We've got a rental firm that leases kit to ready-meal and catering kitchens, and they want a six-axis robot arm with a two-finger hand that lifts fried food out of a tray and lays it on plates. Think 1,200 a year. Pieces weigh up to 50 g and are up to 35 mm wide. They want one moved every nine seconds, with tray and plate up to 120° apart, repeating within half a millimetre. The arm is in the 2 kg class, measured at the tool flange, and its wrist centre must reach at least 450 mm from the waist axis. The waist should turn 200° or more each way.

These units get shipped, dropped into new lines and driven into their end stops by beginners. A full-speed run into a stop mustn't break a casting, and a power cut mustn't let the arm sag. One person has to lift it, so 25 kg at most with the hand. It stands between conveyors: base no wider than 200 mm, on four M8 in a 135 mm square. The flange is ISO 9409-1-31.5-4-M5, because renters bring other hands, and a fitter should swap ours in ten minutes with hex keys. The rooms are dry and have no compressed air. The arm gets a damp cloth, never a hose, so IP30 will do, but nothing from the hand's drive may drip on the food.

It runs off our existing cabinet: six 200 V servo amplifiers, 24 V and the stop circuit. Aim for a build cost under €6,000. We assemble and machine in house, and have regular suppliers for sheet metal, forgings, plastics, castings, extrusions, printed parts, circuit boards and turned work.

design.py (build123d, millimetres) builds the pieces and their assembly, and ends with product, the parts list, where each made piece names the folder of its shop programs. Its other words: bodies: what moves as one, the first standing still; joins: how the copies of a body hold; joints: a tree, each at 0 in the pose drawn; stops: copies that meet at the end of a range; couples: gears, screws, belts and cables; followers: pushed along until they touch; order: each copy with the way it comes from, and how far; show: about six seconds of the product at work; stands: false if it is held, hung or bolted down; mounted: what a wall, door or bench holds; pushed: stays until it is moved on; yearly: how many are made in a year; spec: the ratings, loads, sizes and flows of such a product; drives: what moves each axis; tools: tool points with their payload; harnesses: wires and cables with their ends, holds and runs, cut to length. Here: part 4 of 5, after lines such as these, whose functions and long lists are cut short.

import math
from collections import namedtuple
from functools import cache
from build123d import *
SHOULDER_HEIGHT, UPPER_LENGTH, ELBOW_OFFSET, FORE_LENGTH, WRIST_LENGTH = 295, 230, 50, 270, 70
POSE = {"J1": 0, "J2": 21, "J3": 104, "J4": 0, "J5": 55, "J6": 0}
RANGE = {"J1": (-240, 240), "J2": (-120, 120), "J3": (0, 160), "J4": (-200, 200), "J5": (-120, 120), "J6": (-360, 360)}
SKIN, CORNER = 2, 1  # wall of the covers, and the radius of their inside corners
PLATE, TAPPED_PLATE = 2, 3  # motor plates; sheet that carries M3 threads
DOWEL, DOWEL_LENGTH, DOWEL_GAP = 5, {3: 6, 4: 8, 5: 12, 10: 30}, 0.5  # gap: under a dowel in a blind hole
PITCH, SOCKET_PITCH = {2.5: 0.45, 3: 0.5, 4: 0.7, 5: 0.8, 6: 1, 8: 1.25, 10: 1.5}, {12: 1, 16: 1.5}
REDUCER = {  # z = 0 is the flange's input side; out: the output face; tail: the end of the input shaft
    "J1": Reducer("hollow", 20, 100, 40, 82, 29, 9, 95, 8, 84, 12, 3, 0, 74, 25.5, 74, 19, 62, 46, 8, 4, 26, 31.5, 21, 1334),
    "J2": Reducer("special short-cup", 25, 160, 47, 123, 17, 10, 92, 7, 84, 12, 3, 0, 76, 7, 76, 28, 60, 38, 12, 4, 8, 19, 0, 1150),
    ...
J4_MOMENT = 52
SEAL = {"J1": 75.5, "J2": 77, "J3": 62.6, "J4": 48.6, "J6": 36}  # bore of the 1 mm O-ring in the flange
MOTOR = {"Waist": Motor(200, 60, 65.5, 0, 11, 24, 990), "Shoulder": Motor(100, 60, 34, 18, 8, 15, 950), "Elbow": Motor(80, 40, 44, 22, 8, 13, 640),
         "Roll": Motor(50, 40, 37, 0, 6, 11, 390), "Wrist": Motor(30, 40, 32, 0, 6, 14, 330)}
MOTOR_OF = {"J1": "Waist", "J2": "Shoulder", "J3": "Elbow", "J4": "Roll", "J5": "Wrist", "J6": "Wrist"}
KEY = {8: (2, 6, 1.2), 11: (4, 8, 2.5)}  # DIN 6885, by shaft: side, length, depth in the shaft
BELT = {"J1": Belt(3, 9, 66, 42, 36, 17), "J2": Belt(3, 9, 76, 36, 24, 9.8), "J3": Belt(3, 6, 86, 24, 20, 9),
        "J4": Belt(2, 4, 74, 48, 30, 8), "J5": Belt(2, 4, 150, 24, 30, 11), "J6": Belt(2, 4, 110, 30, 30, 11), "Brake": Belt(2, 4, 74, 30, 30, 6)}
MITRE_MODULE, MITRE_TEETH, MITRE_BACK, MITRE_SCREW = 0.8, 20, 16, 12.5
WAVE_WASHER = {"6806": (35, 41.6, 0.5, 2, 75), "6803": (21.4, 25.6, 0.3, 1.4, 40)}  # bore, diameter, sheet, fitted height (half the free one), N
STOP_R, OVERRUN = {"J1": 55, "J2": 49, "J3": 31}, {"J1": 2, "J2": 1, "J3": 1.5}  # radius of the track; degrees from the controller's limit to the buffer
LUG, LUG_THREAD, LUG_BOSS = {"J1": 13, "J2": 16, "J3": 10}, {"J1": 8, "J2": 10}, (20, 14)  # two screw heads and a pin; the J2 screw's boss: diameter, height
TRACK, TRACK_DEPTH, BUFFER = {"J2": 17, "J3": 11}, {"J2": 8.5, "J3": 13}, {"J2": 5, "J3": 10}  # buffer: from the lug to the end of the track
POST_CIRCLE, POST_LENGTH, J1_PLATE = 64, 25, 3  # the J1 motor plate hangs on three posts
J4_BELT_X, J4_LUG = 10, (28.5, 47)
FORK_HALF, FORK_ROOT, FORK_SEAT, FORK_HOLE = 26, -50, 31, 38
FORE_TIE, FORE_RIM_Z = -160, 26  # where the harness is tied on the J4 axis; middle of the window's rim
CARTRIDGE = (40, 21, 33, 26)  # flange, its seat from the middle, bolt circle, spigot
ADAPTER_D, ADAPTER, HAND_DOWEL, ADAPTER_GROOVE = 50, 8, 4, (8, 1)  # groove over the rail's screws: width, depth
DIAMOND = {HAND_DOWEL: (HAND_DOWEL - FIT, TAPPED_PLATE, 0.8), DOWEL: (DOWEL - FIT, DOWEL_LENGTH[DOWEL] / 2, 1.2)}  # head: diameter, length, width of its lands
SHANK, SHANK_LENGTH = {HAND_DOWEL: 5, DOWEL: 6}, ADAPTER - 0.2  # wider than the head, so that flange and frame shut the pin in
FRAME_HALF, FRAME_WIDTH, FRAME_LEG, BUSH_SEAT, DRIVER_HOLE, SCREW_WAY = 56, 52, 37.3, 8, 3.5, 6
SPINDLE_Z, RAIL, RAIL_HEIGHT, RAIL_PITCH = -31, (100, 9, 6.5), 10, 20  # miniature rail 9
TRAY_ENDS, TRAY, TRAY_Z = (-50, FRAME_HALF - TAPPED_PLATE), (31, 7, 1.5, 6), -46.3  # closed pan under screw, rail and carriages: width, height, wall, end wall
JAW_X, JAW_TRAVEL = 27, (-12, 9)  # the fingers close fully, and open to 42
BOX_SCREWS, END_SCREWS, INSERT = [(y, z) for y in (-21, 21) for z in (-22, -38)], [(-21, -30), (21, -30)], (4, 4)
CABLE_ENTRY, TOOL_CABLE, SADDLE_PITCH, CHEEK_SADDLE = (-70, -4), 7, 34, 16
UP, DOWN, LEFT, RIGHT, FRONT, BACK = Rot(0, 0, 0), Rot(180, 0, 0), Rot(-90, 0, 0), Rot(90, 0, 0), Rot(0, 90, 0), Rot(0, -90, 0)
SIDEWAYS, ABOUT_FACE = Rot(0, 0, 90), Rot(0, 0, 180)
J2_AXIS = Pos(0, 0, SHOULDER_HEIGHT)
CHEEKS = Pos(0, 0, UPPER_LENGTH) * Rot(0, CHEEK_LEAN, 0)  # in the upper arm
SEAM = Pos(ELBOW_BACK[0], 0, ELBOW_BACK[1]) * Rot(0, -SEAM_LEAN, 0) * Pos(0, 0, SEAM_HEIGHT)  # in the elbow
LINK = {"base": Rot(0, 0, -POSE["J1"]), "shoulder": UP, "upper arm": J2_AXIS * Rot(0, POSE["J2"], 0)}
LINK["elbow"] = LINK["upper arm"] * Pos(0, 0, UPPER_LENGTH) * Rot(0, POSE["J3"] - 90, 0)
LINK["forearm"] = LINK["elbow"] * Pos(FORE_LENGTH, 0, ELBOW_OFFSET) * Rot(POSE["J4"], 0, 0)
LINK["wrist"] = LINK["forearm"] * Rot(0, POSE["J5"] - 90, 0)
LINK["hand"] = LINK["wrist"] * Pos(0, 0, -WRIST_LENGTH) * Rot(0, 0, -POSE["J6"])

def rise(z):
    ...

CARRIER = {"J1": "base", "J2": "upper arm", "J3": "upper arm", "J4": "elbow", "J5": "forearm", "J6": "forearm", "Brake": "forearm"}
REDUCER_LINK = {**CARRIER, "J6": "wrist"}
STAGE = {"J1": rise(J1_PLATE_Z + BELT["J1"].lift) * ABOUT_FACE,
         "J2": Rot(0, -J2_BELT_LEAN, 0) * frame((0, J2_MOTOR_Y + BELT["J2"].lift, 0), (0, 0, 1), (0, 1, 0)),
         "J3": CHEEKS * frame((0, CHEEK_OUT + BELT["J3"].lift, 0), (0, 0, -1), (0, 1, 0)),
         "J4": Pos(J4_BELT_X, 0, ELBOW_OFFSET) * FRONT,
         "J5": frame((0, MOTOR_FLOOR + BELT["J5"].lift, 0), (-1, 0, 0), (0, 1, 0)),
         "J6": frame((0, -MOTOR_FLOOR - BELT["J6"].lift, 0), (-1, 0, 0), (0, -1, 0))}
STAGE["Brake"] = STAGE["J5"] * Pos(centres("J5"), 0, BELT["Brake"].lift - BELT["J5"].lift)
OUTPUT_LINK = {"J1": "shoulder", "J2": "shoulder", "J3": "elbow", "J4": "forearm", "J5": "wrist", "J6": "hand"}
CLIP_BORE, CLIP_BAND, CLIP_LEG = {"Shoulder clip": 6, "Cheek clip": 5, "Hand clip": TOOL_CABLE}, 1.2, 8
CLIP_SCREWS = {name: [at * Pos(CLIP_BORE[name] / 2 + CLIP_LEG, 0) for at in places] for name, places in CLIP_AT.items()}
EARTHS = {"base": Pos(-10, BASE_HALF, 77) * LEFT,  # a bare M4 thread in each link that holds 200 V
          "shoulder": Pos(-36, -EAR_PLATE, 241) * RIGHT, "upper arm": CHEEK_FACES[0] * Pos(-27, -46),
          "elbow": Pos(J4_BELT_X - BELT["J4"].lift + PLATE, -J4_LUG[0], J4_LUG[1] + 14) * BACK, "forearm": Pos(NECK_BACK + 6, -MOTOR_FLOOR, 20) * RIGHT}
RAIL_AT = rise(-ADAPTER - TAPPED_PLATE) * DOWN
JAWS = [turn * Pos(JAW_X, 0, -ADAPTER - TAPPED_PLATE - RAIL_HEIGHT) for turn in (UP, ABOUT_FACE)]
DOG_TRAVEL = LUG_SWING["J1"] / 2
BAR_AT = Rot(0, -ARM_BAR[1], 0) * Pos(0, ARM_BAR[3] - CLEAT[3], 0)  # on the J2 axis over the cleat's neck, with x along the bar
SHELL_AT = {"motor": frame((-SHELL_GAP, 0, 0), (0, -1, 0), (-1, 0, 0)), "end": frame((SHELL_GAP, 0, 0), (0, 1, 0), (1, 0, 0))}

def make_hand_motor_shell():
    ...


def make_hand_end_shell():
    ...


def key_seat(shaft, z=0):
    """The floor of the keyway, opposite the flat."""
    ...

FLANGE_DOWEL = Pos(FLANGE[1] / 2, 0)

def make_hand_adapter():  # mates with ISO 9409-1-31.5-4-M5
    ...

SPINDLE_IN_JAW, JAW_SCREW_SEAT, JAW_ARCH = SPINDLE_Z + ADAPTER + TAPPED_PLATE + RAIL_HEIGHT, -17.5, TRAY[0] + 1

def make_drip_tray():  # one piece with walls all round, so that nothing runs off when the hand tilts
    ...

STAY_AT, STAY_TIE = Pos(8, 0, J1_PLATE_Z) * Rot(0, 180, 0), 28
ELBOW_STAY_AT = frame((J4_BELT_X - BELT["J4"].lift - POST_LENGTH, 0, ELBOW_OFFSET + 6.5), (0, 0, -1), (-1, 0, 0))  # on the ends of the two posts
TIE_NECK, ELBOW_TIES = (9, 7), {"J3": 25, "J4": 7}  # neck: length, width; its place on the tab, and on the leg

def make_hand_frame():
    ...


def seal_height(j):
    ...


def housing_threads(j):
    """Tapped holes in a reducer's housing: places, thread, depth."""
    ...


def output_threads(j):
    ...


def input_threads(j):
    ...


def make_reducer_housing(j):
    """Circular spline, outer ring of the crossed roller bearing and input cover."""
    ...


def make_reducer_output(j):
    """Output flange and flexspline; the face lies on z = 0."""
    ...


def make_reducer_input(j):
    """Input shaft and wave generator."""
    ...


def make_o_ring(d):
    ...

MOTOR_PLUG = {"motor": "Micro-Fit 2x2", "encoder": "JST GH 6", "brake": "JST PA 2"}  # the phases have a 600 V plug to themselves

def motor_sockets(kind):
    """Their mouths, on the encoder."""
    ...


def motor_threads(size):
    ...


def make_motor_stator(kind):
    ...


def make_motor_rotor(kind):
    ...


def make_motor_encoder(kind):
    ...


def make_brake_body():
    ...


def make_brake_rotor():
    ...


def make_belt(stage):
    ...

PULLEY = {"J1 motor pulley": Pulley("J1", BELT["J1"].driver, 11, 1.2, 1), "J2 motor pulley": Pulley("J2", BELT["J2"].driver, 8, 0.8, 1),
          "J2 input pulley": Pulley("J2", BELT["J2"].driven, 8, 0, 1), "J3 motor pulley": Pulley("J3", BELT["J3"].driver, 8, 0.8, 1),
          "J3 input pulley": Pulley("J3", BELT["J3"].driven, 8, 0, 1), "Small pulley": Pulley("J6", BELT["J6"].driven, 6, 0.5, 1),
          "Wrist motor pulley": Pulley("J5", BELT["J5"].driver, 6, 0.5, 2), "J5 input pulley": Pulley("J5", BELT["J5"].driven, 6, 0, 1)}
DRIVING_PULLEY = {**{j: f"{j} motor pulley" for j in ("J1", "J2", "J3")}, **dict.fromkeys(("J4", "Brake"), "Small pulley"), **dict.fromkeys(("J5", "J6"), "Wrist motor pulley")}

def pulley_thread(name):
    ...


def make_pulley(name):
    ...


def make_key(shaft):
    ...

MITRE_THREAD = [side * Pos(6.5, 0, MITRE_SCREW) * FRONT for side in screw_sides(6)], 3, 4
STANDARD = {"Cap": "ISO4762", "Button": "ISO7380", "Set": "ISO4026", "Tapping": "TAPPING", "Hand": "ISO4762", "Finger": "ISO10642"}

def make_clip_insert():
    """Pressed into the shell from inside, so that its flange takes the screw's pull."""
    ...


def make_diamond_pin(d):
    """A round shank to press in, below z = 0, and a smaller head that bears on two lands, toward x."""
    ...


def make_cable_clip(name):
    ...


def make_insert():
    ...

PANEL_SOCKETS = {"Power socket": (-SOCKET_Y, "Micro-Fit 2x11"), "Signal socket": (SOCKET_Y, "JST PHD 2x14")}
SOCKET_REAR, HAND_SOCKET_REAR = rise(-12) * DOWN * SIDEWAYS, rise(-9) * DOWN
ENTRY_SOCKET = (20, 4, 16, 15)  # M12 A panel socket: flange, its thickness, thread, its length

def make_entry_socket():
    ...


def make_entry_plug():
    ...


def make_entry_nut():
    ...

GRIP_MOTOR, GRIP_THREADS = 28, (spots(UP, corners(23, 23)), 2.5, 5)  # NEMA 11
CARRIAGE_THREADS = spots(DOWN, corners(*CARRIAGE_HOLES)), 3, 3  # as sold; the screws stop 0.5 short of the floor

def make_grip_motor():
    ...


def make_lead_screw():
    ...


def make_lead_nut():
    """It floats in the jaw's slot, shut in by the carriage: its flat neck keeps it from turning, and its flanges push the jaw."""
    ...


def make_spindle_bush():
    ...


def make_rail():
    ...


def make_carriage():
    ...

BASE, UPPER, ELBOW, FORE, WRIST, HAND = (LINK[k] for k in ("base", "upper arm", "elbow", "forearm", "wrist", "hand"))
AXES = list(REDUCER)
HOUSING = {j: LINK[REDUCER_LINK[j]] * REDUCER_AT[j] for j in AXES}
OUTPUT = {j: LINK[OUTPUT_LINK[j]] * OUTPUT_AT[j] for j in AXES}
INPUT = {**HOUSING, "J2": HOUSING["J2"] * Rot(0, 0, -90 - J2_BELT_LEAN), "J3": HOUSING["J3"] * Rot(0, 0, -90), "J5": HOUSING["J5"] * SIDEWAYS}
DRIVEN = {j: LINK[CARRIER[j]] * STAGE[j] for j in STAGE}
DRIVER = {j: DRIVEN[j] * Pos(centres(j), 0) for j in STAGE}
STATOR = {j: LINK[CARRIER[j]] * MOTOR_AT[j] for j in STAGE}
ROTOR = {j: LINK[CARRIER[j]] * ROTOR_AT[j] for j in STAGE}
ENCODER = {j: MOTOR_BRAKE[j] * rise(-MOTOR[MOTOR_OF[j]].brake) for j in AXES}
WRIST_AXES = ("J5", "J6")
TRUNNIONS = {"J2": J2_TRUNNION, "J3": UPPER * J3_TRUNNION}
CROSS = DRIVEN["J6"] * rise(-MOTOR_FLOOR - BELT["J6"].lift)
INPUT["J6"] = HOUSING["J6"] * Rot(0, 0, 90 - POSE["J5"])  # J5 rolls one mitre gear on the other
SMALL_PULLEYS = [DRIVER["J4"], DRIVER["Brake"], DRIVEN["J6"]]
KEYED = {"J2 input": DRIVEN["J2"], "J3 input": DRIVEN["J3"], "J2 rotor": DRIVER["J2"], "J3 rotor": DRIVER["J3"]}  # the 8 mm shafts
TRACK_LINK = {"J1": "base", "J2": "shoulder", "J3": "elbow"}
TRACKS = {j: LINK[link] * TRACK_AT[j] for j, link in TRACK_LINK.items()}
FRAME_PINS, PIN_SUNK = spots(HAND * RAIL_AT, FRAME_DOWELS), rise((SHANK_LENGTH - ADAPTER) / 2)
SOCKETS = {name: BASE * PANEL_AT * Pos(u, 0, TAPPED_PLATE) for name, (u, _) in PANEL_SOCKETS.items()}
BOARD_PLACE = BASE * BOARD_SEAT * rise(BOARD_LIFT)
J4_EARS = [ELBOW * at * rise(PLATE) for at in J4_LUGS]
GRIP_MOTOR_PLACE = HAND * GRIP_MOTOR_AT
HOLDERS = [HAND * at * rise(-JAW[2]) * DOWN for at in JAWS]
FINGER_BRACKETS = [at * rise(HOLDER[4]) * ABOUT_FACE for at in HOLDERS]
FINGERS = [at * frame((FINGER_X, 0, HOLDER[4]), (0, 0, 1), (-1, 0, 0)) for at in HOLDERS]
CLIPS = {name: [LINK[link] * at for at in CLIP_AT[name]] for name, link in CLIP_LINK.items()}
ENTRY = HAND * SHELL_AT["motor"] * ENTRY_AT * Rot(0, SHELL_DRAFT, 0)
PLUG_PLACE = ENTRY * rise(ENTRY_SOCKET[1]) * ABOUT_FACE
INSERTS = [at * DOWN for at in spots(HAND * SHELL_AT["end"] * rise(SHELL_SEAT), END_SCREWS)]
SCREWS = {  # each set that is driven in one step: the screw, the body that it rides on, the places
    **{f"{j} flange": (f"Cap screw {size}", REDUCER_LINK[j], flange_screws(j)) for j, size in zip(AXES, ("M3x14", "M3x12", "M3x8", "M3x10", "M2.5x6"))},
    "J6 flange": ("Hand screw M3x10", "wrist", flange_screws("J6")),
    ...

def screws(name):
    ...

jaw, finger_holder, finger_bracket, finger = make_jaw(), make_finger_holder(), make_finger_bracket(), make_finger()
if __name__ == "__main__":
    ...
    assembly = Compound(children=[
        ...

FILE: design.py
        HOUSING["J5"] * make_reducer_housing("J5"),  # J5 reducer housing-1
        OUTPUT["J5"] * make_reducer_output("J5"),  # J5 reducer output-1
        INPUT["J5"] * make_reducer_input("J5"),  # J5 wave generator-1
        DRIVEN["J5"] * make_belt("J5"),  # J5 belt-1
        DRIVEN["J5"] * make_pulley("J5 input pulley"),  # J5 input pulley-1
        HOUSING["J6"] * make_reducer_housing("J6"),  # J6 reducer housing-1
        OUTPUT["J6"] * make_reducer_output("J6"),  # J6 reducer output-1
        INPUT["J6"] * make_reducer_input("J6"),  # J6 wave generator-1
        HOUSING["J6"] * rise(seal_height("J6")) * make_o_ring(SEAL["J6"]),  # J6 O-ring-1
        DRIVEN["J6"] * make_belt("J6"),  # J6 belt-1
        *[STATOR[j] * make_motor_stator("Wrist") for j in WRIST_AXES],  # Wrist motor stator
        *[ROTOR[j] * make_motor_rotor("Wrist") for j in WRIST_AXES],  # Wrist motor rotor
        *[ENCODER[j] * make_motor_encoder("Wrist") for j in WRIST_AXES],  # Wrist motor encoder
        DRIVEN["Brake"] * make_belt("Brake"),  # Brake belt-1
        STATOR["Brake"] * make_brake_body(),  # J5 brake body-1
        ROTOR["Brake"] * make_brake_rotor(),  # J5 brake rotor-1
        *[at * make_pulley("Small pulley") for at in SMALL_PULLEYS],  # Small pulley
        *[DRIVER[j] * make_pulley("Wrist motor pulley") for j in WRIST_AXES],  # Wrist motor pulley
        *[at * key_seat(8) * make_key(8) for at in KEYED.values()],  # Key 2x6
        DRIVER["J1"] * key_seat(11) * make_key(11),  # Key 4x8-1
        HAND * make_hand_adapter(),  # Hand adapter-1
        HAND * FLANGE_DOWEL * PIN_SUNK * SIDEWAYS * make_diamond_pin(DOWEL),  # Diamond pin 5-1
        FRAME_PINS[1] * rise(-TAPPED_PLATE) * PIN_SUNK * make_diamond_pin(HAND_DOWEL),  # Diamond pin 4-1
        HAND * rise(-ADAPTER) * DOWN * make_hand_frame(),  # Hand frame-1
        HAND * RAIL_AT * make_rail(),  # Rail-1
        *[HAND * at * make_carriage() for at in JAWS],  # Carriage
        GRIP_MOTOR_PLACE * make_grip_motor(),  # Grip motor-1
        GRIP_MOTOR_PLACE * make_lead_screw(),  # Lead screw-1
        *[HAND * at * rise(SPINDLE_IN_JAW) * FRONT * make_lead_nut() for at in JAWS],  # Lead nut
        HAND * Pos(FRAME_HALF - TAPPED_PLATE, 0, SPINDLE_Z) * BACK * make_spindle_bush(),  # Spindle bush-1
        *[HAND * at * jaw for at in JAWS],  # Jaw
        HAND * rise(TRAY_Z) * make_drip_tray(),  # Drip tray-1
        *[at * finger_holder for at in HOLDERS],  # Finger holder
        *[at * finger_bracket for at in FINGER_BRACKETS],  # Finger bracket
        *[at * finger for at in FINGERS],  # Finger
        HAND * SHELL_AT["motor"] * make_hand_motor_shell(),  # Hand motor shell-1
        HAND * SHELL_AT["end"] * make_hand_end_shell(),  # Hand end shell-1
        CLIPS["Hand clip"][0] * make_cable_clip("Hand clip"),  # Hand clip-1
        HAND * CLIP_SCREWS["Hand clip"][0] * rise(-SKIN) * DOWN * make_clip_insert(),  # Clip insert-1
        *[at * make_insert() for at in INSERTS],  # Insert
        ENTRY * make_entry_socket(),  # Entry socket-1
        ENTRY * rise(-SKIN) * DOWN * make_entry_nut(),  # Entry nut-1
        PLUG_PLACE * make_entry_plug(),  # Entry plug-1
        *screws("Cap screw M2.5x6"),  # Cap screw M2.5x6
        *screws("Cap screw M3x5"),  # Cap screw M3x5
        *screws("Cap screw M3x8"),  # Cap screw M3x8
        *screws("Cap screw M3x10"),  # Cap screw M3x10
        *screws("Cap screw M3x12"),  # Cap screw M3x12
        *screws("Cap screw M3x14"),  # Cap screw M3x14
        *screws("Cap screw M3x16"),  # Cap screw M3x16
        *screws("Cap screw M3x20"),  # Cap screw M3x20
        *screws("Cap screw M4x10"),  # Cap screw M4x10
        *screws("Cap screw M4x12"),  # Cap screw M4x12
        *screws("Cap screw M5x16"),  # Cap screw M5x16
        *screws("Cap screw M8x10"),  # Cap screw M8x10
        *screws("Cap screw M10x12"),  # Cap screw M10x12
        *screws("Hand screw M2.5x6"),  # Hand screw M2.5x6
        *screws("Hand screw M3x6"),  # Hand screw M3x6
        *screws("Hand screw M3x8"),  # Hand screw M3x8
        *screws("Hand screw M3x10"),  # Hand screw M3x10
        *screws("Hand screw M3x20"),  # Hand screw M3x20
        *screws("Hand screw M3x45"),  # Hand screw M3x45
        *screws("Hand screw M4x10"),  # Hand screw M4x10
        *screws("Hand screw M5x10"),  # Hand screw M5x10
        *screws("Button screw M3x6"),  # Button screw M3x6
        *screws("Button screw M3x8"),  # Button screw M3x8
        *screws("Button screw M4x6"),  # Button screw M4x6
        *screws("Button screw M4x8"),  # Button screw M4x8
        *screws("Button screw M4x10"),  # Button screw M4x10
        *screws("Button screw M4x16"),  # Button screw M4x16
        *screws("Finger screw M3x8"),  # Finger screw M3x8
        *screws("Set screw M3x4"),  # Set screw M3x4
        *screws("Tapping screw 2.9x9.5"),  # Tapping screw 2.9x9.5
    ])


# ---------------------------------------------------------------- product: pieces
def xyz(at, *p):
    return [round(c, 3) for c in (at * Pos(*p or (0, 0, 0))).position]


def way(at, *v):
    return [round(c, 6) for c in (at * Pos(*v or (0, 0, 1))).position - at.position]


def threads(places, m, depth, male=False):
    return [{"male": male, "d": m, "pitch": {**PITCH, **SOCKET_PITCH}[m], "from": xyz(at), "to": xyz(at, 0, 0, -depth)} for at in places]


def made(material, finish, *names):
    return {name: {"folder": name.lower().replace(" ", "_"), "material": material, "finish": finish} for name in names}


def bought(name, material, finish, grams, **more):
    return {"bought": name, "material": material, "finish": finish, "grams": round(grams, 1), **{k: v for k, v in more.items() if v}}


def reducer_pieces(j):
    r = REDUCER[j]
    name = f"strain wave reducer, {r.kind} unit {r.size}, {r.ratio} to 1, {r.torque} N m, peak {r.peak}, sealed, with crossed roller bearing"
    name += f" for a tilting moment of {J4_MOMENT} N m" * (j == "J4")
    return {f"{j} reducer housing": bought(name, "alloy steel", "grey steel", 0.65 * r.grams, threads=threads(*housing_threads(j))),
            f"{j} reducer output": bought(name, "bearing steel", "bright steel", 0.21 * r.grams, threads=threads(*output_threads(j))),
            f"{j} wave generator": bought(name, "alloy steel", "bright steel", 0.14 * r.grams, threads=r.bore and threads(*input_threads(j)))}


def motor_pieces(kind):
    m = MOTOR[kind]
    name = f"AC servo motor 200 V {m.watts} W, frame {m.frame}, 3000 rpm rated, 6000 at most, absolute encoder 17 bit" + ", spring-applied brake 24 V" * bool(m.brake)
    brake = {f"{kind} motor brake": bought(name, "steel", "zinc steel", 0.25 * m.grams)} if m.brake else {}
    return {f"{kind} motor stator": bought(name, "steel", "black paint", (0.47 if m.brake else 0.72) * m.grams, threads=threads(*motor_threads(m.frame))),
            f"{kind} motor rotor": bought(name, "steel", "bright steel", 0.2 * m.grams),
            f"{kind} motor encoder": bought(name, "PBT-GF30", "#b0201c plastic", 0.08 * m.grams), **brake}


PAINT, WHITE, HAND_WHITE = "#dedcd6 paint", "#dedcd6 plastic", "#f2efe9 plastic"
BRAKE = "spring-applied brake 0.16 N m, 24 V, with shaft and bearings"
GRIP = "lead screw stepper motor NEMA 11, 0.06 N m, 24 V 0.7 A, with line-driver encoder (RS-422), right- and left-hand screw Tr6x2 and two dry-running nuts of food-grade polymer"
M12_SOCKET = "circular connector M12 A, 12 pins, panel, front mount, with leads, 30 V, 1.5 A, IP67"
GUIDE = "profile rail miniature 9, 100 long, with two carriages with end and side wipers, food-grade grease"
PIECES = {
    **made("aluminium A356", PAINT, "Base", "Shoulder", "Side plate", "Upper arm", "Elbow", "Forearm", "Wrist housing"),
    **made("ABS V0", WHITE, "Base cover", "Shoulder cover", "Cheek cover", "Elbow cover", "Neck cover", "Forearm cover"),
    **made("ABS", HAND_WHITE, "Hand motor shell", "Hand end shell"),
    **made("aluminium 6061-T6", "#f2efe9 paint", "Finger holder"),
    **made("aluminium 6061-T6", "dark grey paint", "Waist tube", "Roll tube"),
    **made("mild steel S235", "zinc steel", "Stop plate"),
    **made("TPU", "black rubber", "Stop dog", "Buffer", "Elbow buffer"),
    **made("acetal (POM)", "#c4c4c2 plastic", "Finger", "Drip tray"),
    **made("steel DC01", PAINT, "Turret lid", "Back cover"),
    **made("steel DC01", "zinc steel", "Bottom plate", "Connector panel", "Cable stay", "Elbow stay", "Roll stay", "Waist motor plate", "Shoulder motor bracket",
           "Elbow motor plate", "Roll motor plate", "Wrist motor plate"),
    **made("stainless steel 304", "stainless steel", "Hand frame", "Finger bracket"),
    **made("stainless steel 303", "stainless steel", "Tool flange", "Cross shaft"),
    **made("steel C45", "blackened steel", "Trunnion", "Cartridge"),
    **made("aluminium 6061-T6", "aluminium", "Bearing carrier", "Hand adapter", "Jaw"),
    **made("aluminium 6061-T6", PAINT, "Shoulder cap"),
    **made("FR4", "green", "Battery board"),
    **{name: piece for j in AXES for name, piece in reducer_pieces(j).items()},
    **{name: piece for kind in MOTOR for name, piece in motor_pieces(kind).items()},
    **{f"{j} O-ring": {"bought": f"ORING {d}x1", "material": "rubber NBR"} for j, d in {**SEAL, "Cartridge": CARTRIDGE[3]}.items()},

    **{f"{j} belt": bought(f"timing belt round-tooth {b.pitch} mm, {b.width} wide, endless, {b.pitch * b.teeth} long, {b.teeth} teeth", "rubber", "black rubber",
                           b.pitch ** 2 * b.teeth * b.width / 1400, flexible=True) for j, b in BELT.items()},
    **{name: bought(f"timing pulley round-tooth {BELT[p.stage].pitch} mm, {p.teeth} teeth, for {p.tracks} x {BELT[p.stage].width} mm belt, bore {p.bore}" + ", keyway" * (p.bore in KEY)
                    + ", flange between the tracks" * (p.tracks > 1), "aluminium 6061", "aluminium",
                    (BELT[p.stage].pitch * p.teeth) ** 2 * p.tracks * BELT[p.stage].width / 4500, threads=threads(*pulley_thread(name))) for name, p in PULLEY.items()},
    **{name: bought(f"timing pulley round-tooth {BELT[j].pitch} mm, {BELT[j].driven} teeth, bore {REDUCER[j].bore}, recess and six holes to order", "aluminium 6061", "aluminium", grams)
       for name, j, grams in (("Waist pulley", "J1", 25), ("Roll pulley", "J4", 12))},
    **{f"Key {side}x{length}": bought(f"parallel key DIN 6885 B {side} x {side} x {length}", "steel C45", "bright steel", side ** 2 * length / 127) for side, length, _ in KEY.values()},
    "J5 brake body": bought(BRAKE, "steel", "zinc steel", 130, threads=threads(*motor_threads(40))),
    "J5 brake rotor": bought(BRAKE, "steel", "bright steel", 16),
    "Mitre gear": bought(f"mitre gear module {MITRE_MODULE}, {MITRE_TEETH} teeth, bore 6, hardened and lapped", "alloy steel", "blackened steel", 7, threads=threads(*MITRE_THREAD)),
    **{f"Support bearing {side} ring": bought("thin section bearing 30 x 42 x 7, radial, 2.9 kN", "bearing steel", "ground steel", 12.5) for side in ("inner", "outer")},
    **{f"Wrist bearing {side} ring": {"bought": "BEARING 6803"} for side in ("inner", "outer")},
    **{f"Cross bearing {side} ring": bought("ball bearing 686-2RS, 6 x 13 x 5, rubber seals, clearance C3, 1.1 kN", "bearing steel", "ground steel", 1.3) for side in ("inner", "outer")},
    **{kind: {"bought": f"{STANDARD[kind.split()[0]]} {kind.split()[2]}"} for kind, _, _ in SCREWS.values()},
    **{kind: {"bought": f"{STANDARD[kind.split()[0]]} {kind.split()[2]} A2", "material": "stainless steel 304", "finish": "stainless steel"}
       for kind, _, _ in SCREWS.values() if kind.startswith(("Hand", "Finger"))},  # these are over the food
    "Post": bought("male-female hexagon standoff M4 x 25 + 8, 7 across flats, steel", "steel", "zinc steel", 8,
                   threads=threads([UP], 4, 8, True) + threads([rise(POST_LENGTH)], 4, 10)),
    "Clip insert": bought("flanged press-in threaded insert M4 for 2 mm plastic, self-locking", "brass, nickel plated", "nickel", 1.3, threads=threads([DOWN * rise(1.8)], 4, 6.8)),
    **{name: {"bought": f"ISO2338 {d}x{DOWEL_LENGTH[d]}"} for name, d in (("Dowel 3x6", 3), ("Dowel 4x8", 4), ("Dowel", DOWEL), ("Stop pin", LUG["J3"]))},
    **{f"Diamond pin {d}": bought(f"diamond locating pin, shank {SHANK[d]} m6 x {SHANK_LENGTH:g}, small head {head:g} x {height:g}, hardened", "stainless steel 420", "ground steel",
                                  (SHANK[d] ** 2 * SHANK_LENGTH + d ** 2 * height) / 175) for d, (head, height, _) in DIAMOND.items()},
    **{f"{name} wave washer": bought(f"wave spring washer for bearing, {od} x {hole} x {sheet}, {force} N", "spring steel", "blackened steel", (od ** 2 - hole ** 2) * sheet / 162, flexible=True)
       for name, (hole, od, sheet, _, force) in zip(("Support", "Wrist"), WAVE_WASHER.values())},
    "Wrist seal": bought(f"V-ring seal for a {REDUCER['J6'].od} mm shaft, food grade", "rubber EPDM", "grey rubber", 4),
    "Insert": {"bought": f"INSERT M3x{INSERT[1]}"},
    "Board spacer": bought("nylon spacer 3.2 x 6 x 3", "PA6", "white plastic", 0.1),
    "Grease nipple": bought("grease nipple M6, DIN 71412 A head, long thread", "brass", "brass", 5, threads=threads([UP], 6, 12, True)),
    "Fork plug": bought(f"blanking plug for a {FORK_HOLE} mm hole", "rubber EPDM", "grey rubber", 4),
    **{name: bought(f"nylon P-clip {d} mm, 10 wide, M4, black", "PA6", "black plastic", 0.7, flexible=True) for name, d in CLIP_BORE.items()},
    "Cable saddle": bought(f"saddle clamp {TOOL_CABLE} mm, two holes", "stainless steel 304", "stainless steel", 4),
    "Arm tie": bought("cable tie 4.8 x 370, nylon, 220 N", "PA6", "black plastic", 2.5, flexible=True),
    "Entry socket": bought(M12_SOCKET, "PA66", "black plastic", 12, threads=threads([UP], *ENTRY_SOCKET[2:], True) + threads([rise(ENTRY_SOCKET[1])], 12, 9)),
    "Entry plug": bought("circular cable plug M12 A, 12 pins, angled, low, 30 V, 1.5 A, IP67", "PA66", "black plastic", 6, threads=threads([UP], 12, 8, True)),
    "Entry nut": bought(M12_SOCKET, "brass, nickel plated", "nickel", 2.8, threads=threads([DOWN], ENTRY_SOCKET[2], 3)),
    "Power socket": bought("panel socket CN1, 22 contacts, 500 V 5 A, keyed", "PBT-GF30 V0", "dark grey plastic", 40),
    "Signal socket": bought("panel socket CN2, 28 contacts, 30 V 2 A, keyed", "PBT-GF30 V0", "dark grey plastic", 35),
    "Hand socket": bought("flanged socket for hand inputs, 6 contacts, 30 V 1 A", "PBT-GF30", WHITE, 5),
    "Cell holder": bought("battery holder 3 x AA, cells wired singly, six leads", "PP", "black plastic", 14),
    "Backup cell": bought("lithium cell ER6, size AA, 3.6 V", "steel", "#5a3c8c plastic", 17),
    "Grip motor": bought(GRIP, "steel", "black paint", 95, threads=threads(*GRIP_THREADS)),
    "Lead screw": bought(GRIP, "stainless steel 303", "bright steel", 42),
    "Lead nut": bought(GRIP, "acetal (POM)", "white plastic", 1.5),
    "Spindle bush": bought("flanged dry-running bush 4 x 8 x 4, flange 12 x 2, food grade", "acetal (POM)", "white plastic", 0.4),
    "Rail": bought(GUIDE, "stainless steel 420", "ground steel", 38),
    "Carriage": bought(GUIDE, "stainless steel 420", "ground steel", 16, threads=threads(*CARRIAGE_THREADS))}


# ---------------------------------------------------------------- product: bodies and joints
def screw_copies():
    count, names = {}, {}
    for name, (kind, _, places) in SCREWS.items():
        names[name] = [f"{kind}-{count.get(kind, 0) + k + 1}" for k in range(len(places))]
        count[kind] = count.get(kind, 0) + len(places)
    return names


def motor(j, part):
    return f"{MOTOR_OF[j]} motor {part}-{WRIST_AXES.index(j) + 1 if j in WRIST_AXES else 1}"


def motor_case(j):
    return [motor(j, part) for part in ("stator", "encoder", "brake")[:3 if MOTOR[MOTOR_OF[j]].brake else 2]]


def both(*names):
    return [f"{name}-{k}" for name in names for k in (1, 2)]


SCREW_COPIES = screw_copies()
MOTOR_PULLEY = {j: f"{name}-{2 if j in ('J6', 'Brake') else 1}" for j, name in DRIVING_PULLEY.items()}
KEY_COPY = {"J1 rotor": "Key 4x8-1", **{body: f"Key 2x6-{k}" for k, body in enumerate(KEYED, 1)}}
DOWEL_COPY = {j: f"Dowel {'4x8' if k < 3 else '3x6'}-{k % 3 + 1}" for k, j in enumerate(AXES)}
ADAPTER_DOWELS = ["Diamond pin 5-1", "Dowel 4x8-4", "Diamond pin 4-1"]
OUTPUT_COPY = dict(zip(AXES, ("Shoulder-1", "Shoulder-1", "Elbow-1", "Forearm-1", "Wrist housing-1", "Tool flange-1")))
BUFFER_COPIES = {"J2": both("Buffer"), "J3": both("Elbow buffer")}
INPUT_WHEEL = {**{j: f"{j} input pulley-1" for j in ("J2", "J3", "J5")}, "J1": "Waist pulley-1", "J4": "Roll pulley-1", "J6": "Mitre gear-2"}
MOTOR_PLATE = {"J1": "Waist motor plate-1", "J2": "Shoulder motor bracket-1", "J3": "Elbow motor plate-1", "J4": "Roll motor plate-1",
               "J5": "Wrist motor plate-1", "J6": "Wrist motor plate-2", "Brake": "Wrist motor plate-3"}


def bodies():
    members = {
        "base": ["Base-1"],
        "dog": ["Stop dog-1"],
        "shoulder": ["Shoulder-1", "Waist tube-1", "Turret lid-1", "Side plate-1", "Shoulder cover-1", "Shoulder cap-1", "Grease nipple-1",
                     "Trunnion-1", "Support bearing inner ring-1", *both("Dowel", "Cable saddle", "Shoulder clip")],
        "upper arm": ["Upper arm-1", "Back cover-1", "Arm tie-1", "Cable saddle-3", "Trunnion-2", "Support bearing outer ring-1", "Support wave washer-1",
                      "Support bearing inner ring-2", "Stop plate-1", "Stop pin-1", *both("Cheek cover", "Cheek clip")],
        "elbow": ["Elbow-1", "Elbow cover-1", "Post-4", "Post-5", "Elbow stay-1", "Support bearing outer ring-2", "Support wave washer-2"],
        "forearm": ["Forearm-1", "Roll tube-1", "Roll stay-1", "Hand socket-1", "Cable saddle-4", "Fork plug-1", "Bearing carrier-1", "Wrist bearing outer ring-1", "J5 brake body-1",
                    "Wrist wave washer-1", *both("Neck cover", "Forearm cover")],
        "wrist": ["Wrist housing-1", "Cartridge-1", "Cartridge O-ring-1", "Wrist bearing inner ring-1", "Wrist seal-1", *both("Cross bearing outer ring")],
        "hand": ["Tool flange-1", *ADAPTER_DOWELS, "Hand adapter-1", "Hand frame-1", "Rail-1", "Grip motor-1", "Spindle bush-1", "Hand motor shell-1", "Hand end shell-1", "Hand clip-1",
                 "Clip insert-1", "Entry socket-1", "Entry nut-1", "Entry plug-1", "Drip tray-1", *both("Insert")],
        "cross shaft": ["Cross shaft-1", "Mitre gear-1", "Small pulley-3", *both("Cross bearing inner ring")],
        "Brake rotor": ["J5 brake rotor-1", MOTOR_PULLEY["Brake"]],
        "spindle": ["Lead screw-1"],
        **{f"jaw {k}": [f"{name}-{k}" for name in ("Carriage", "Lead nut", "Jaw", "Finger holder", "Finger bracket", "Finger")] for k in (1, 2)},
        **{f"{j} input": [f"{j} wave generator-1", INPUT_WHEEL[j]] for j in AXES},
        **{f"{j} rotor": [motor(j, "rotor"), MOTOR_PULLEY[j]] for j in AXES}}
    for j in AXES:
        members[REDUCER_LINK[j]] += [f"{j} reducer housing-1"] + [f"{j} O-ring-1"] * (j in SEAL)
        members[OUTPUT_LINK[j]] += [f"{j} reducer output-1", DOWEL_COPY[j]]
        members[CARRIER[j]] += motor_case(j)
    for j in STAGE:
        members[CARRIER[j]] += [MOTOR_PLATE[j], f"{j} belt-1"]
    for j, copies in BUFFER_COPIES.items():
        members[TRACK_LINK[j]] += copies
    for body, key in KEY_COPY.items():
        members[body].append(key)
    for name, (_, body, _) in SCREWS.items():
        members[body] += SCREW_COPIES[name]
    return members


def hinge(name, on, moves, at, **more):
    return {"name": name, "type": "hinge", "on": on, "moves": moves, "at": xyz(at), "axis": way(at), **more}


CHAIN = list(LINK)
AXIS = {**OUTPUT, "J3": OUTPUT["J3"] * DOWN, "J5": OUTPUT["J5"] * DOWN}
# The ranges are the bare arm's. The controller bars two corners of them: with this hand on, J5 stays between -90 and 95, clear of the forearm;
# and while J1 is within 85 of straight ahead, J2 stays above -113, clear of the base's rear corners.
JOINTS = [
    *[hinge(j, CHAIN[k], CHAIN[k + 1], AXIS[j], range=[end - POSE[j] for end in RANGE[j]]) for k, j in enumerate(AXES)],
    *[hinge(f"{j} input", REDUCER_LINK[j], f"{j} input", AXIS[j]) for j in AXES],
    *[hinge(f"{j} rotor", CARRIER[j], f"{j} rotor", ROTOR[j]) for j in STAGE],
    hinge("dog", "base", "dog", TRACKS["J1"], range=[-DOG_TRAVEL, DOG_TRAVEL]),
    hinge("cross shaft", "wrist", "cross shaft", CROSS),
    hinge("spindle", "hand", "spindle", GRIP_MOTOR_PLACE),
    *[{"name": name, "type": "slide", "on": "hand", "moves": f"jaw {k + 1}", "at": xyz(HAND * JAWS[k]), "axis": way(HAND * JAWS[k], 1, 0, 0), "range": JAW_TRAVEL}
      for k, name in enumerate(("grip", "second jaw"))]]
STOP_PAIRS = {"J1": ("Stop dog-1", 2 * SCREW_COPIES["base lug"]), "J2": (SCREW_COPIES["J2 lug"][0], BUFFER_COPIES["J2"]), "J3": ("Stop pin-1", BUFFER_COPIES["J3"])}
STOPS = [{"joint": j, "at": end + s * OVERRUN[j] - POSE[j], "between": [first, second]} for j, (first, ends) in STOP_PAIRS.items() for end, s, second in zip(RANGE[j], (-1, 1), ends)]
COUPLES = [  # the J2 reducer's housing turns with the arm, so its input runs with the joint
    *[{"follows": f"{j} input", "drive": j, "ratio": REDUCER[j].ratio * (1 if j == "J2" else -1),
       "between": [f"{j} wave generator-1", f"{j} reducer output-1"], "unit": True} for j in AXES],
    *[{"follows": f"{j} rotor", "drive": f"{j} input", "between": [MOTOR_PULLEY[j], INPUT_WHEEL[j]], "belt": f"{j} belt-1"} for j in AXES[:5]],
    {"follows": "Brake rotor", "drive": "J5 rotor", "between": [MOTOR_PULLEY["Brake"], MOTOR_PULLEY["J5"]], "belt": "Brake belt-1"},
    {"follows": "cross shaft", "drive": "J6 input", "ratio": -1, "between": both("Mitre gear")},
    {"follows": "J6 rotor", "drive": "cross shaft", "between": [MOTOR_PULLEY["J6"], "Small pulley-3"], "belt": "J6 belt-1"},
    {"follows": "spindle", "drive": "grip", "ratio": -180, "between": ["Lead screw-1", "Lead nut-1"], "unit": True},
    {"follows": "second jaw", "drive": "spindle", "ratio": -1 / 180, "between": ["Lead nut-2", "Lead screw-1"], "unit": True}]
# N m rated and peak, degrees a second: within both motor x belt x reducer x efficiency and the reducer's own rating.
# The seals of the hollow reducers take their share first. J1: (0.64 x 1.17 - 0.32) x 100 x 0.75 = 32. J4: (0.16 x 1.6 - 0.09) x 50 x 0.75 = 6.2.
RATING = {"J1": (24, 72, 300), "J2": (40, 92, 150), "J3": (20, 54, 300), "J4": (5.2, 15, 450), "J5": (5, 11, 450), "J6": (3.2, 8.3, 720)}
GRIP_FORCE = 40  # N a jaw: 0.06 N m on a lead of 2 mm at 44%, shared by two nuts
DRIVES = [*[{"joint": j, "by": [motor(j, "stator"), motor(j, "rotor")], "rated": rated, "peak": peak, "speed": speed, "brake": j in ("J2", "J3", "J5"),
             **({"with": "J5"} if j == "J6" else {})} for j, (rated, peak, speed) in RATING.items()],
          {"joint": "grip", "by": ["Grip motor-1", "Lead screw-1"], "rated": 30, "peak": GRIP_FORCE, "speed": 30}]
JOINS = [[a, b, "press"] for a, b in (
    ("Waist tube-1", "Shoulder-1"), ("Roll tube-1", "Forearm-1"), ("Spindle bush-1", "Hand frame-1"),
    ("Dowel-1", "Shoulder-1"), ("Dowel-2", "Shoulder-1"), ("Stop pin-1", "Stop plate-1"), *[(name, "Hand adapter-1") for name in ADAPTER_DOWELS],
    *[(name, OUTPUT_COPY[j]) for j, name in DOWEL_COPY.items()], *[(name, "Hand end shell-1") for name in (*both("Insert"), "Clip insert-1")],
    *zip(both("Support bearing inner ring"), both("Trunnion")), ("Wrist bearing inner ring-1", "Cartridge-1"), ("Wrist seal-1", "J6 reducer housing-1"),
    *[(name, "Cartridge-1") for name in both("Cross bearing outer ring")])]
JOINS += [[name, casting, "glue"] for j, casting in zip(TRACK, ("Side plate-1", "Elbow-1")) for name in BUFFER_COPIES[j]]
JOINS += [["Fork plug-1", "Forearm-1", "snap"], ["Arm tie-1", "Upper arm-1", "tie"], *[[f"Backup cell-{k}", "Cell holder-1", "snap"] for k in (1, 2, 3)]]


# ---------------------------------------------------------------- product: order of assembly
def put(copies, at=None, travel=150):
    """One step; the copies come in against the z of a place, or along it if the travel is negative."""
    step = {"put": [copies] if isinstance(copies, str) else copies}
    return {**step, "from": way(at, 0, 0, math.copysign(1, travel)), "travel": abs(travel)} if at else step


def drive_in(name, travel=150):
    return put(SCREW_COPIES[name], SCREWS[name][2][0], travel)


def tighten(name, travel=60):
    """Set screws, each from its own side."""
    return [put(copy, at, travel) for copy, at in zip(SCREW_COPIES[name], SCREWS[name][2])]


def fit(copies, name, travel=150):
    """Puts a piece on from the side of its screws, and drives them."""
    return [put(copies, SCREWS[name][2][0], travel), drive_in(name, travel)]


def group(name, *steps):
    return {"group": name, "steps": list(steps)}


def bearing(name, k):
    return [f"{name} bearing {side} ring-{k}" for side in ("inner", "outer")]


def key_steps(body, hub):
    return [put(KEY_COPY[body], hub * BACK, 40)] if body in KEY_COPY else []


def press_dowel(j):
    """Dowels and cable tubes are pressed into the bare link on the bench, so that no reducer's bearing takes the force."""
    return put(DOWEL_COPY[j], OUTPUT[j], -40)


def gear_steps(j):
    seal = [put(f"{j} O-ring-1", HOUSING[j], 60 if REDUCER[j].sunk < 0 else -60)] if j in SEAL else []
    return [group(f"{j} gear", put([f"{j} {part}-1" for part in ("reducer housing", "reducer output", "wave generator")]), *seal,
                  *key_steps(f"{j} input", DRIVEN[j]), put(INPUT_WHEEL[j], HOUSING[j], -60), *tighten("J6 mitre" if j == "J6" else f"{j} pulley")),
            *fit(f"@{j} gear", f"{j} flange")]


def seat_motor(j, at=None):
    unit = [*motor_case(j), motor(j, "rotor")] if j in AXES else ["J5 brake body-1", "J5 brake rotor-1"]
    return [group(f"{j} motor", put(unit), *fit(MOTOR_PLATE[j], f"{j} motor"), *key_steps(f"{j} rotor", DRIVER[j]), put(MOTOR_PULLEY[j], ROTOR[j]), *tighten(f"{j} motor pulley")),
            put(f"@{j} motor", at or SCREWS[f"{j} plate"][2][0])]


def lay_belt(j):
    return {"put": [f"{j} belt-1"], "in_place": "threaded"}


def motor_steps(j):
    """The plate's screws are driven with the belt pulled taut."""
    return [*seat_motor(j), lay_belt(j), drive_in(f"{j} plate")]


def buffers(j):
    return put(BUFFER_COPIES[j], TRACKS[j], 30)


def trunnion_steps(j, k):
    return [group(f"{j} trunnion", put(f"Trunnion-{k}"), put(bearing("Support", k), TRUNNIONS[j], -40)),
            put(f"Support wave washer-{k}", TRUNNIONS[j], 60), *fit(f"@{j} trunnion", f"{j} trunnion")]


def past_carriages(name, shift):
    """Drives the rail's screws while the carriages are slid off them."""
    return {**drive_in(name), "aside": {f"Carriage-{k}": way(HAND * at, shift, 0, 0) for k, at in enumerate(JAWS, 1)}}


HAND_STEPS = [  # on the bench
    put("Hand frame-1"), {"put": ["Spindle bush-1"], "path": [way(HAND, -10, 0, 0), way(HAND, 0, 0, -40)]},
    put(["Rail-1", *both("Carriage")], HAND * RAIL_AT), past_carriages("rail", -8), past_carriages("rail middle", 10.6),
    put(["Grip motor-1", "Lead screw-1", *both("Lead nut")], GRIP_MOTOR_PLACE, -130),
    {"put": SCREW_COPIES["grip motor"], "path": [way(HAND, 8, 0, 0), way(HAND, 0, 0, -80)]},
    *fit("Jaw-1", "jaw 1"), *fit("Jaw-2", "jaw 2"), put("Drip tray-1", HAND, -40), drive_in("tray"),
    group("end shell", put("Hand end shell-1"), put(both("Insert"), INSERTS[0], 80),
          {"put": ["Clip insert-1"], "path": [way(CLIPS["Hand clip"][0], 0, 0, -10), way(HAND, -60, 0, 0)]}, *fit("Hand clip-1", "hand clip", 60)),
    put("@end shell", INSERTS[0], -110), drive_in("end shell"),
    group("motor shell", put("Hand motor shell-1"), put("Entry socket-1", ENTRY, 30), {"put": ["Entry nut-1"], "path": [way(ENTRY, 0, 0, -16), way(HAND, 90, 0, 0)]}),
    *fit("@motor shell", "motor shell", 110),
    *[step for k in (1, 2) for step in (put(f"Finger holder-{k}", HAND, -80),
                                        group(f"finger {k}", put(f"Finger bracket-{k}"), put(f"Finger-{k}", FINGERS[k - 1], 40), drive_in(f"finger {k}")),
                                        *fit(f"@finger {k}", f"holder {k}"))]]
ORDER = [
    put("Base-1"), *gear_steps("J1"), put(["Post-1", "Post-2", "Post-3"], DOWN), *motor_steps("J1"), *fit("Cable stay-1", "stay"),
    drive_in("base lug"), put("Stop dog-1", UP, 30),
    group("shoulder", put("Shoulder-1"), press_dowel("J1"), press_dowel("J2"), put("Waist tube-1", UP, 280), drive_in("J1 lug")), *fit("@shoulder", "J1 output", 220),
    group("upper arm", put("Upper arm-1"), drive_in("J2 lug"), *gear_steps("J2"), *motor_steps("J2")),
    put("@upper arm", RIGHT, 200), drive_in("J2 output"), put("Shoulder cap-1", LEFT), put("Grease nipple-1", LEFT),
    put(both("Dowel"), RIGHT), group("side plate", put("Side plate-1"), buffers("J2")), *fit("@side plate", "side plate"), *trunnion_steps("J2", 1),
    group("elbow", put("Elbow-1"), press_dowel("J3"), buffers("J3")), put("@elbow", UPPER), *gear_steps("J3"), drive_in("J3 output"),
    *trunnion_steps("J3", 2), group("stop", put("Stop plate-1"), put("Stop pin-1", RIGHT, 40)), *fit("@stop", "stop plate"), *motor_steps("J3"),
    *gear_steps("J4"), *seat_motor("J4", ELBOW * SEAM), lay_belt("J4"), put(["Post-4", "Post-5"], J4_EARS[0]), *fit("Elbow stay-1", "elbow stay"),
    group("forearm", put("Forearm-1"), press_dowel("J4"), put("Roll tube-1", OUTPUT["J4"], 340)),
    *fit("@forearm", "J4 output", 280), put("Fork plug-1", OUTPUT["J4"]), *fit("Roll stay-1", "roll stay"),
    drive_in("forearm plugs", 30),
    group("wrist", put("Wrist housing-1"), press_dowel("J5"), drive_in("grease port")), put("@wrist", OUTPUT["J4"]), *gear_steps("J5"), drive_in("J5 output"), *gear_steps("J6"),
    group("cartridge", put("Cartridge-1"), put(bearing("Wrist", 1), CROSS, 30), put(bearing("Cross", 1), CROSS, -30), put(bearing("Cross", 2), CROSS, 30), put("Cross shaft-1", CROSS, 60),
          put("Mitre gear-1", CROSS, -30), *tighten("cross mitre"), put("Cartridge O-ring-1", CROSS, -30)),
    *fit("@cartridge", "cartridge"),
    group("carrier", put("Bearing carrier-1"), put("Wrist wave washer-1", CROSS, -30)),
    *fit("@carrier", "carrier"), put("Small pulley-3", CROSS), *tighten("J6 pulley"),
    # The brake's belt lies on the inner track of the J5 motor's pulley: it goes on first, and is tensioned last.
    *seat_motor("J5"), *seat_motor("Brake"), lay_belt("Brake"), lay_belt("J5"), drive_in("J5 plate"), drive_in("Brake plate"),
    *motor_steps("J6"), *fit("Hand socket-1", "hand socket"), group("flange", put("Tool flange-1"), press_dowel("J6")), *fit("@flange", "J6 output"),
    group("panel", put("Connector panel-1"), *fit(["Power socket-1", "Signal socket-1"], "sockets"), drive_in("earth")),
    *fit("@panel", "panel"), put(both("Board spacer"), BOARD_PLACE), *fit("Battery board-1", "board"), *fit("Cell holder-1", "cell holder"),
    put([f"Backup cell-{k}" for k in (1, 2, 3)], BOARD_PLACE),
    # The inner harnesses are threaded here, through the open turret. Earth screws, clips and lid follow them.
    *[drive_in(f"{link} earth") for link in EARTHS], *fit(both("Shoulder clip"), "shoulder clip"), *fit(both("Cheek clip"), "cheek clip"),
    {"put": ["Turret lid-1"], "path": [[0, 0, 3], [-130, 0, 0]]}, drive_in("lid"),
    *fit("Bottom plate-1", "bottom plate"), *fit("Shoulder cover-1", "shoulder cover"), *fit("Back cover-1", "back cover"), *fit("Elbow cover-1", "elbow cover"),
    *[step for name in ("Base cover", "Neck cover", "Forearm cover", "Cheek cover") for k in (1, 2) for step in fit(f"{name}-{k}", f"{name.lower()} {k}")],
    drive_in("nose 1"), drive_in("nose 2"), put("Wrist seal-1", HAND, -40),
    group("adapter", put("Hand adapter-1"), put(ADAPTER_DOWELS[0], HAND, 30), put(ADAPTER_DOWELS[1:], HAND, -30)), *fit("@adapter", "adapter"),
    group("hand", *HAND_STEPS), *fit("@hand", "frame", 60), put("Entry plug-1", ENTRY, 30),
    {"put": ["Arm tie-1"], "in_place": "tied"}, *fit(both("Cable saddle"), "shoulder saddles"), *fit("Cable saddle-3", "cheek saddle"),
    *fit("Cable saddle-4", "forearm saddle")]


# ---------------------------------------------------------------- product: wiring
# Supplies, from the controller's cabinet, whose stop circuit takes the motors' power and drops the brakes;
# the 5 V and the hand's stepper driver aren't in it, and need a box that is still to be added on its 24 V:
#   200 V three-phase, one servo amplifier an axis: CN1 1 to 18 to the motors J1 to J6 (1.5, 1.0, 0.8, 0.6 and 2 x 0.4 A; peaks 3 x that)
#   24 V, 0.8 A, brake output: CN1 19 and 20, through two splices in the upper arm, to the brakes of J2, J3 and J5
#   earth: CN1 21 along an AWG20 trunk; splices, all in stretches that lie still, take it to the castings' earth screws and to the motors
#   5 V, 0.4 A: CN2 2 and 3 to the battery board, and from its fuse to each encoder on wires of its own
#   3.6 V, 0.3 mA, from the cells: through the battery board to each encoder's turn counter; CN2 1 reports the cells' voltage
#   encoder data, RS-485: CN2 4 to 15, two wires twisted together to each encoder; CN2 22 is the drain wire of the screen
#   24 V, 0.1 A, and four inputs: CN2 16 to 21 to the hand socket on the forearm, which this hand leaves free
#   24 V, 0.7 A, and 5 V, from the hand's stepper driver: five twisted pairs in spiral wrap outside the arm, to an M12 plug on the hand.
#   They are the two phases, the encoder's supply and its two counts, which are RS-422 with 120 ohm at the driver: what the chopper couples into a pair cancels
# No jacketed cable bears the twist of these joints, so the arm has loose fine-stranded wires with 600 V PTFE insulation, in two bundles that are
# held apart: power in a polyester braid over each joint, and signals in a screening braid of metallised yarn.
# At the ends of the ranges they twist by 1500 degrees a metre on 160 mm of the J1 axis, 2000 on 60 of J2 and 1400 on 144 of J4; the thickest bears 2500.
# The forearm's harnesses part from the arm's at two plug pairs under the elbow cover; a new J4 belt goes over these, a new J1 belt over the base's plugs.
# The arm's harnesses are fed both ways from the back of the upper arm, the forearm's from its side. Their contacts pass the waist tube
# and the roll tube bare, and are then pushed into their housings.
def plug(copy, kind, at, **more):
    return {"on": copy, "by": kind, "at": xyz(at), "out": way(at), "row": way(at, 1, 0, 0), **more}


def hold(link, at, along, **by):
    return {**by, "at": xyz(link, *at), "along": way(link, *along)}


def clipped(name, k=1, **more):
    return hold(CLIPS[name][k - 1], (0, 0, CLIP_BORE[name] / 2 + CLIP_BAND), (0, 1, 0), by=f"{name}-{k}", **more)


def run(start, length, end, link=UP, *points):
    return [start, length, *(xyz(link, *p) for p in points), end]


def covered(cover, *runs):
    return [{"via": via, "cover": cover} for via in runs]


def splice(link, at, along):
    return {**hold(LINK[link], at, along, by="splice"), "body": link}


def earth_ring(link, *out):
    at, screw = LINK[link] * EARTHS[link], SCREW_COPIES[f"{link} earth"][0]
    return {"on": screw, "by": "ring M4", "at": xyz(at), "out": way(at, *out, 0), "row": way(at), "after": screw}


def motor_plugs(axes, *uses):
    return {f"{j} {use}": plug(motor(j, "encoder"), MOTOR_PLUG[use], ENCODER[j] * at, keyed="marked sleeves, and leads cut to reach one socket")
            for j in axes for use, at in motor_sockets(MOTOR_OF[j]).items() if use in uses}


def panel_plug(name):
    return plug(f"{name}-1", PANEL_SOCKETS[name][1], SOCKETS[name] * SOCKET_REAR, fitted_in_place=True)


def elbow_plug(name, side, other):
    kind, at = ELBOW_PLUGS[name]
    return {name: {"by": kind, "at": xyz(ELBOW, *at), "out": way(ELBOW, 0, side, 0), "row": way(ELBOW, 1, 0, 0), "body": "elbow", "mates": f"{other}.{name}",
                   "fitted_in_place": side > 0}}


def arm_holds(k):
    """Where the power bundle (1) or the signal bundle (2) is held, on both sides of J1, J2 and J3."""
    off = LANE[k]
    return {"stay": hold(BASE, (1, -off, STAY_TIE), (0, 0, 1), tie="Cable stay-1"),
            "shoulder": clipped("Shoulder clip", k, after=f"Shoulder clip-{k}"),
            "column": hold(UPPER * BAR_AT, (off, 0, 0), (0, 1, 0), tie="Upper arm-1"),
            "cheek": clipped("Cheek clip", k, after=f"Cheek clip-{k}"),
            "elbow": hold(ELBOW * ELBOW_STAY_AT, (ELBOW_TIES["J3"], J4_LUG[0] - 0.8 * off, PLATE + 2.7), (1, 0, 0), tie="Elbow stay-1")}


def joint_runs(k, *lengths):
    off, (waist, shoulder, elbow) = LANE[k], lengths
    return [run("stay", waist, "shoulder", UP, (0.7 * off, -0.7 * off, 105), (off, 0, 186), (off, -8, 202), (off, -24, 207), (1.3 * off, -56, 208), (1.3 * off, -69, 215)),
            run("shoulder", shoulder, "column", J2_AXIS, (1.3 * off, -73, -24), (off, -66, -6), (off, -48, 0), (off, -20, 0)),
            [*run("cheek", elbow, "elbow", UPPER * CHEEKS, (off, -57, -34), (off, -58, -14), (off, -46, 0))[:-1],
             *(xyz(ELBOW, *p) for p in ((off - 2, -31, 5), (off - 10, -26, 12 + off), (-24, -28 + 0.8 * off, 19))), "elbow"]]


def forearm_holds(k):
    off = 0.7 * LANE[k]
    return {"elbow": hold(ELBOW, (ELBOW_STAY_AT.position.X - 2 * PLATE - ELBOW_TIES["J4"], off, ELBOW_OFFSET), (1, 0, 0), tie="Elbow stay-1"),
            "neck": hold(FORE, (FORE_TIE, off, 0), (1, 0, 0), tie="Roll stay-1")}


def wire(net, start, end, colour, amps=0, gauge=26):
    return [net, start, end, f"AWG{gauge} PTFE flex 600 V {colour}", amps]


def phases(j, start, first, end, last=0):
    """Pins are counted on from `first` and `last`."""
    return [wire(f"{j} {net}", f"{start}.{first + k}", f"{end}.{last + k}", colour, MOTOR_AMPS[j]) for k, (net, colour) in enumerate(PHASES.items(), 1)]


def earth_wires(link, onward, *axes):
    return [*(wire("PE", f"{link} PE.1", end, "green-yellow", gauge=20) for end in (f"{link} earth.1", *onward)),
            *(wire("PE", f"{link} PE.1", f"{j} motor.4", "green-yellow", gauge=24) for j in axes)]


def encoder_supply(start, pins, end, last=0):
    return [wire(net, f"{start}.{pin}", f"{end}.{last + k}", colour, amps, 28) for k, (pin, (net, (colour, amps))) in enumerate(zip(pins, ENCODER_SUPPLY.items()), 1)]


def data_pair(j, start, first, end, last=3):
    return [wire(f"{j} {net}", f"{start}.{first + k}", f"{end}.{last + k}", f"twisted {colour}", gauge=28) for k, (net, colour) in enumerate(ENCODER_DATA.items(), 1)]


def hand_inputs(start, first, end, last=0):
    return [wire(net, f"{start}.{first + k}", f"{end}.{last + k}", "white", 0.1, 28) for k, net in enumerate(("HAND24V", "HAND0V", "IN1", "IN2", "IN3", "IN4"), 1)]


MOTOR_AMPS = dict(zip(AXES, (1.5, 1, 0.8, 0.6, 0.4, 0.4)))
PHASES, BRAKE_LINES = {"U": "brown", "V": "black", "W": "grey"}, {"BRAKE+": "orange", "BRAKE-": "blue"}
ENCODER_SUPPLY, ENCODER_DATA = {"ENC5V": ("red", 0.07), "GND": ("black", 0.07), "BAT": ("violet", 0)}, {"D+": "yellow", "D-": "green"}
ENCODER_END = {**{j: (f"{j} encoder", 0) for j in AXES[:4]}, "J5": ("elbow signal", 0), "J6": ("elbow signal", 5)}
ELBOW_PLUGS = {"elbow power": ("Micro-Fit 2x5", (-12, 0, 71)), "elbow signal": ("DF11 2x9", (-11, 0, 61))}
LANE, SLEEVE, SCREEN = {1: -3.3, 2: 3.3}, "braid", "silver braid"

ARM_HARNESS = {
    "name": "Arm", "after": "Backup cell-3",
    "ends": {
        "CN1": panel_plug("Power socket"), **motor_plugs(AXES[:4], "motor", "brake"), **elbow_plug("elbow power", -1, "Forearm"),
        "base earth": earth_ring("base", -0.3, -0.95), "shoulder earth": earth_ring("shoulder", 0.6, 0.8),
        "upper arm earth": earth_ring("upper arm", 0.2, -0.98), "elbow earth": earth_ring("elbow", 0.6, 0.8),
        "base PE": splice("base", (-35, 48, 80), (1, 0, -2)),
        "upper arm PE": splice("upper arm", (-8, -34, 116), (-1, -0.5, 2)),
        "elbow PE": splice("elbow", (-32, -30, 54), (0.3, 0.1, 1)),
        "BRAKE+": splice("upper arm", (20, -2, 50), (0, -0.3, 1)), "BRAKE-": splice("upper arm", (19, -12, 74), (-0.1, -0.5, 1))},
    "holds": {**arm_holds(1), "barrel": hold(UPPER, (2, 14, 22), (0.3, -1, 0.2), body="upper arm")},
    "runs": [
        *covered(SLEEVE, *joint_runs(1, 250, 136, 124)),
        run("CN1", 41, "base PE", BASE, (-48, 46, 96)),
        run("base earth", 60, "base PE", BASE, (-18, 66, 99), (-30, 55, 102), (-39, 49, 92)),
        run("base PE", 65, "J1 motor", BASE, (-32, 46, 60), (-44, 43, 42)),
        run("base PE", 185, "stay", BASE, (-10, 46, 50), (30, 34, 30), (44, 14, 21), (30, 4, 15), (12, 3, 12)),
        run("shoulder", 42, "shoulder earth", UP, (-8, -73, 250), (-18, -72, 257)),
        run("column", 40, "barrel", UPPER, (-2, 21, 4), (0, 22, 16)),
        run("barrel", 65, "J2 motor", UPPER, (-8, -10, 19), (-28, -28, 16)),
        run("barrel", 58, "J2 brake", UPPER, (-4, -12, 25), (-17, -29, 25)),
        run("barrel", 42, "BRAKE+"), run("BRAKE+", 27, "BRAKE-"), run("BRAKE-", 62, "upper arm PE", UPPER, (14, -22, 96)),
        run("upper arm PE", 55, "J3 motor", UPPER, (-20, -40, 130), (-34, -42, 140)),
        run("upper arm PE", 26, "J3 brake", UPPER, (-12, -36, 128)),
        run("upper arm PE", 82, "upper arm earth", UPPER, (-20, -46, 138), (-34, -53, 160)),
        run("upper arm PE", 75, "cheek", UPPER, (-20, -45, 138), (-26, -54, 158)),
        run("elbow", 40, "J4 motor", ELBOW, (-33, -33, 44), (-41, -32, 37)),
        run("elbow", 26, "elbow PE"),
        run("elbow PE", 55, "elbow earth", ELBOW, (-22, -25, 68), (-6, -17, 75)),
        run("elbow PE", 40, "elbow power", ELBOW, (-24, -26, 66), (-14, -19, 71))],
    "wires": [
        *[w for k, j in enumerate(AXES[:4]) for w in phases(j, "CN1", 3 * k, f"{j} motor")],
        *phases("J5", "CN1", 12, "elbow power"), *phases("J6", "CN1", 15, "elbow power", 3),
        *[wire(net, f"{net}.1", end, colour, amps) for k, (net, colour) in enumerate(BRAKE_LINES.items(), 1)
          for end, amps in ((f"CN1.{18 + k}", 0.8), (f"J2 brake.{k}", 0.3), (f"J3 brake.{k}", 0.3), (f"elbow power.{8 + k}", 0.2))],
        wire("PE", "CN1.21", "base PE.1", "green-yellow", gauge=20), *earth_wires("base", ["shoulder earth.1", "upper arm PE.1"], "J1"),
        *earth_wires("upper arm", ["elbow PE.1"], "J2", "J3"), *earth_wires("elbow", ["elbow power.7"], "J4")]}
ARM_SIGNAL_HARNESS = {
    "name": "Arm signal", "after": "Backup cell-3",
    "ends": {
        "CN2": panel_plug("Signal socket"), **motor_plugs(AXES[:4], "encoder"), **elbow_plug("elbow signal", -1, "Forearm signal"),
        "supply": {"board": "Battery board-1", "ref": "J1", "fitted_in_place": True},
        "encoders": {"board": "Battery board-1", "ref": "J2", "fitted_in_place": True}},
    "holds": {
        **arm_holds(2),
        "signal": hold(BASE, (14, -50, 80), (0, 1, -1)),
        "floor": hold(BASE, (30, -4, 15), (-1, 0, -0.3)),
        "barrel": hold(UPPER, (16, 12, 20), (0.4, -1, 0.6), body="upper arm"),
        "window": hold(UPPER, (-2, -38, 130), (-0.5, -0.6, 1), body="upper arm")},
    "runs": [
        *covered(SCREEN, *joint_runs(2, 250, 136, 128),
                 run("CN2", 95, "signal", BASE, (-35, -47, 94), (0, -53, 92)),
                 run("signal", 110, "floor", BASE, (24, -36, 50), (46, -18, 23)),
                 run("floor", 41, "stay", BASE, (12, -3, 12)),
                 run("column", 42, "barrel", UPPER, (4, 19, 5), (11, 20, 16)),
                 run("barrel", 140, "window", UPPER, (27, 2, 40), (24, -4, 72), (16, -15, 100), (4, -29, 118)),
                 run("window", 55, "cheek", UPPER, (-12, -49, 146), (-17, -54, 160)),
                 run("elbow", 62, "elbow signal", ELBOW, (-31, -22, 50), (-30, -19, 64), (-20, -19, 68))),
        run("supply", 50, "signal", BASE, (4, -73, 79), (13, -64, 84)),
        run("encoders", 50, "signal", BASE, (4, -73, 94), (14, -64, 92)),
        run("J1 encoder", 140, "floor", BASE, (-20, 44, 29), (30, 40, 20), (52, 12, 17)),
        run("barrel", 62, "J2 encoder", UPPER, (15, -6, 23), (4, -20, 20), (-7, -30, 22)),
        run("window", 40, "J3 encoder", UPPER, (-9, -42, 144), (-20, -38, 153)),
        run("elbow", 75, "J4 encoder", ELBOW, (-32, -25, 41), (-37, -27, 24), (-39, -24, 5))],
    "wires": [
        *[wire(net, f"CN2.{pin}", f"supply.{pin}", colour, amps) for pin, (net, colour, amps) in enumerate((("SENSE", "violet", 0), ("GND", "black", 0.4), ("+5V", "red", 0.4)), 1)],
        *[w for k, (j, (end, last)) in enumerate(ENCODER_END.items(), 1)
          for w in (*encoder_supply("encoders", (k, k + 6, k + 12), end, last), *data_pair(j, "CN2", 2 * k + 1, end, last + 3))],
        *hand_inputs("CN2", 15, "elbow signal", 10), wire("SCREEN", "CN2.22", "elbow signal.17", "grey", gauge=28)]}
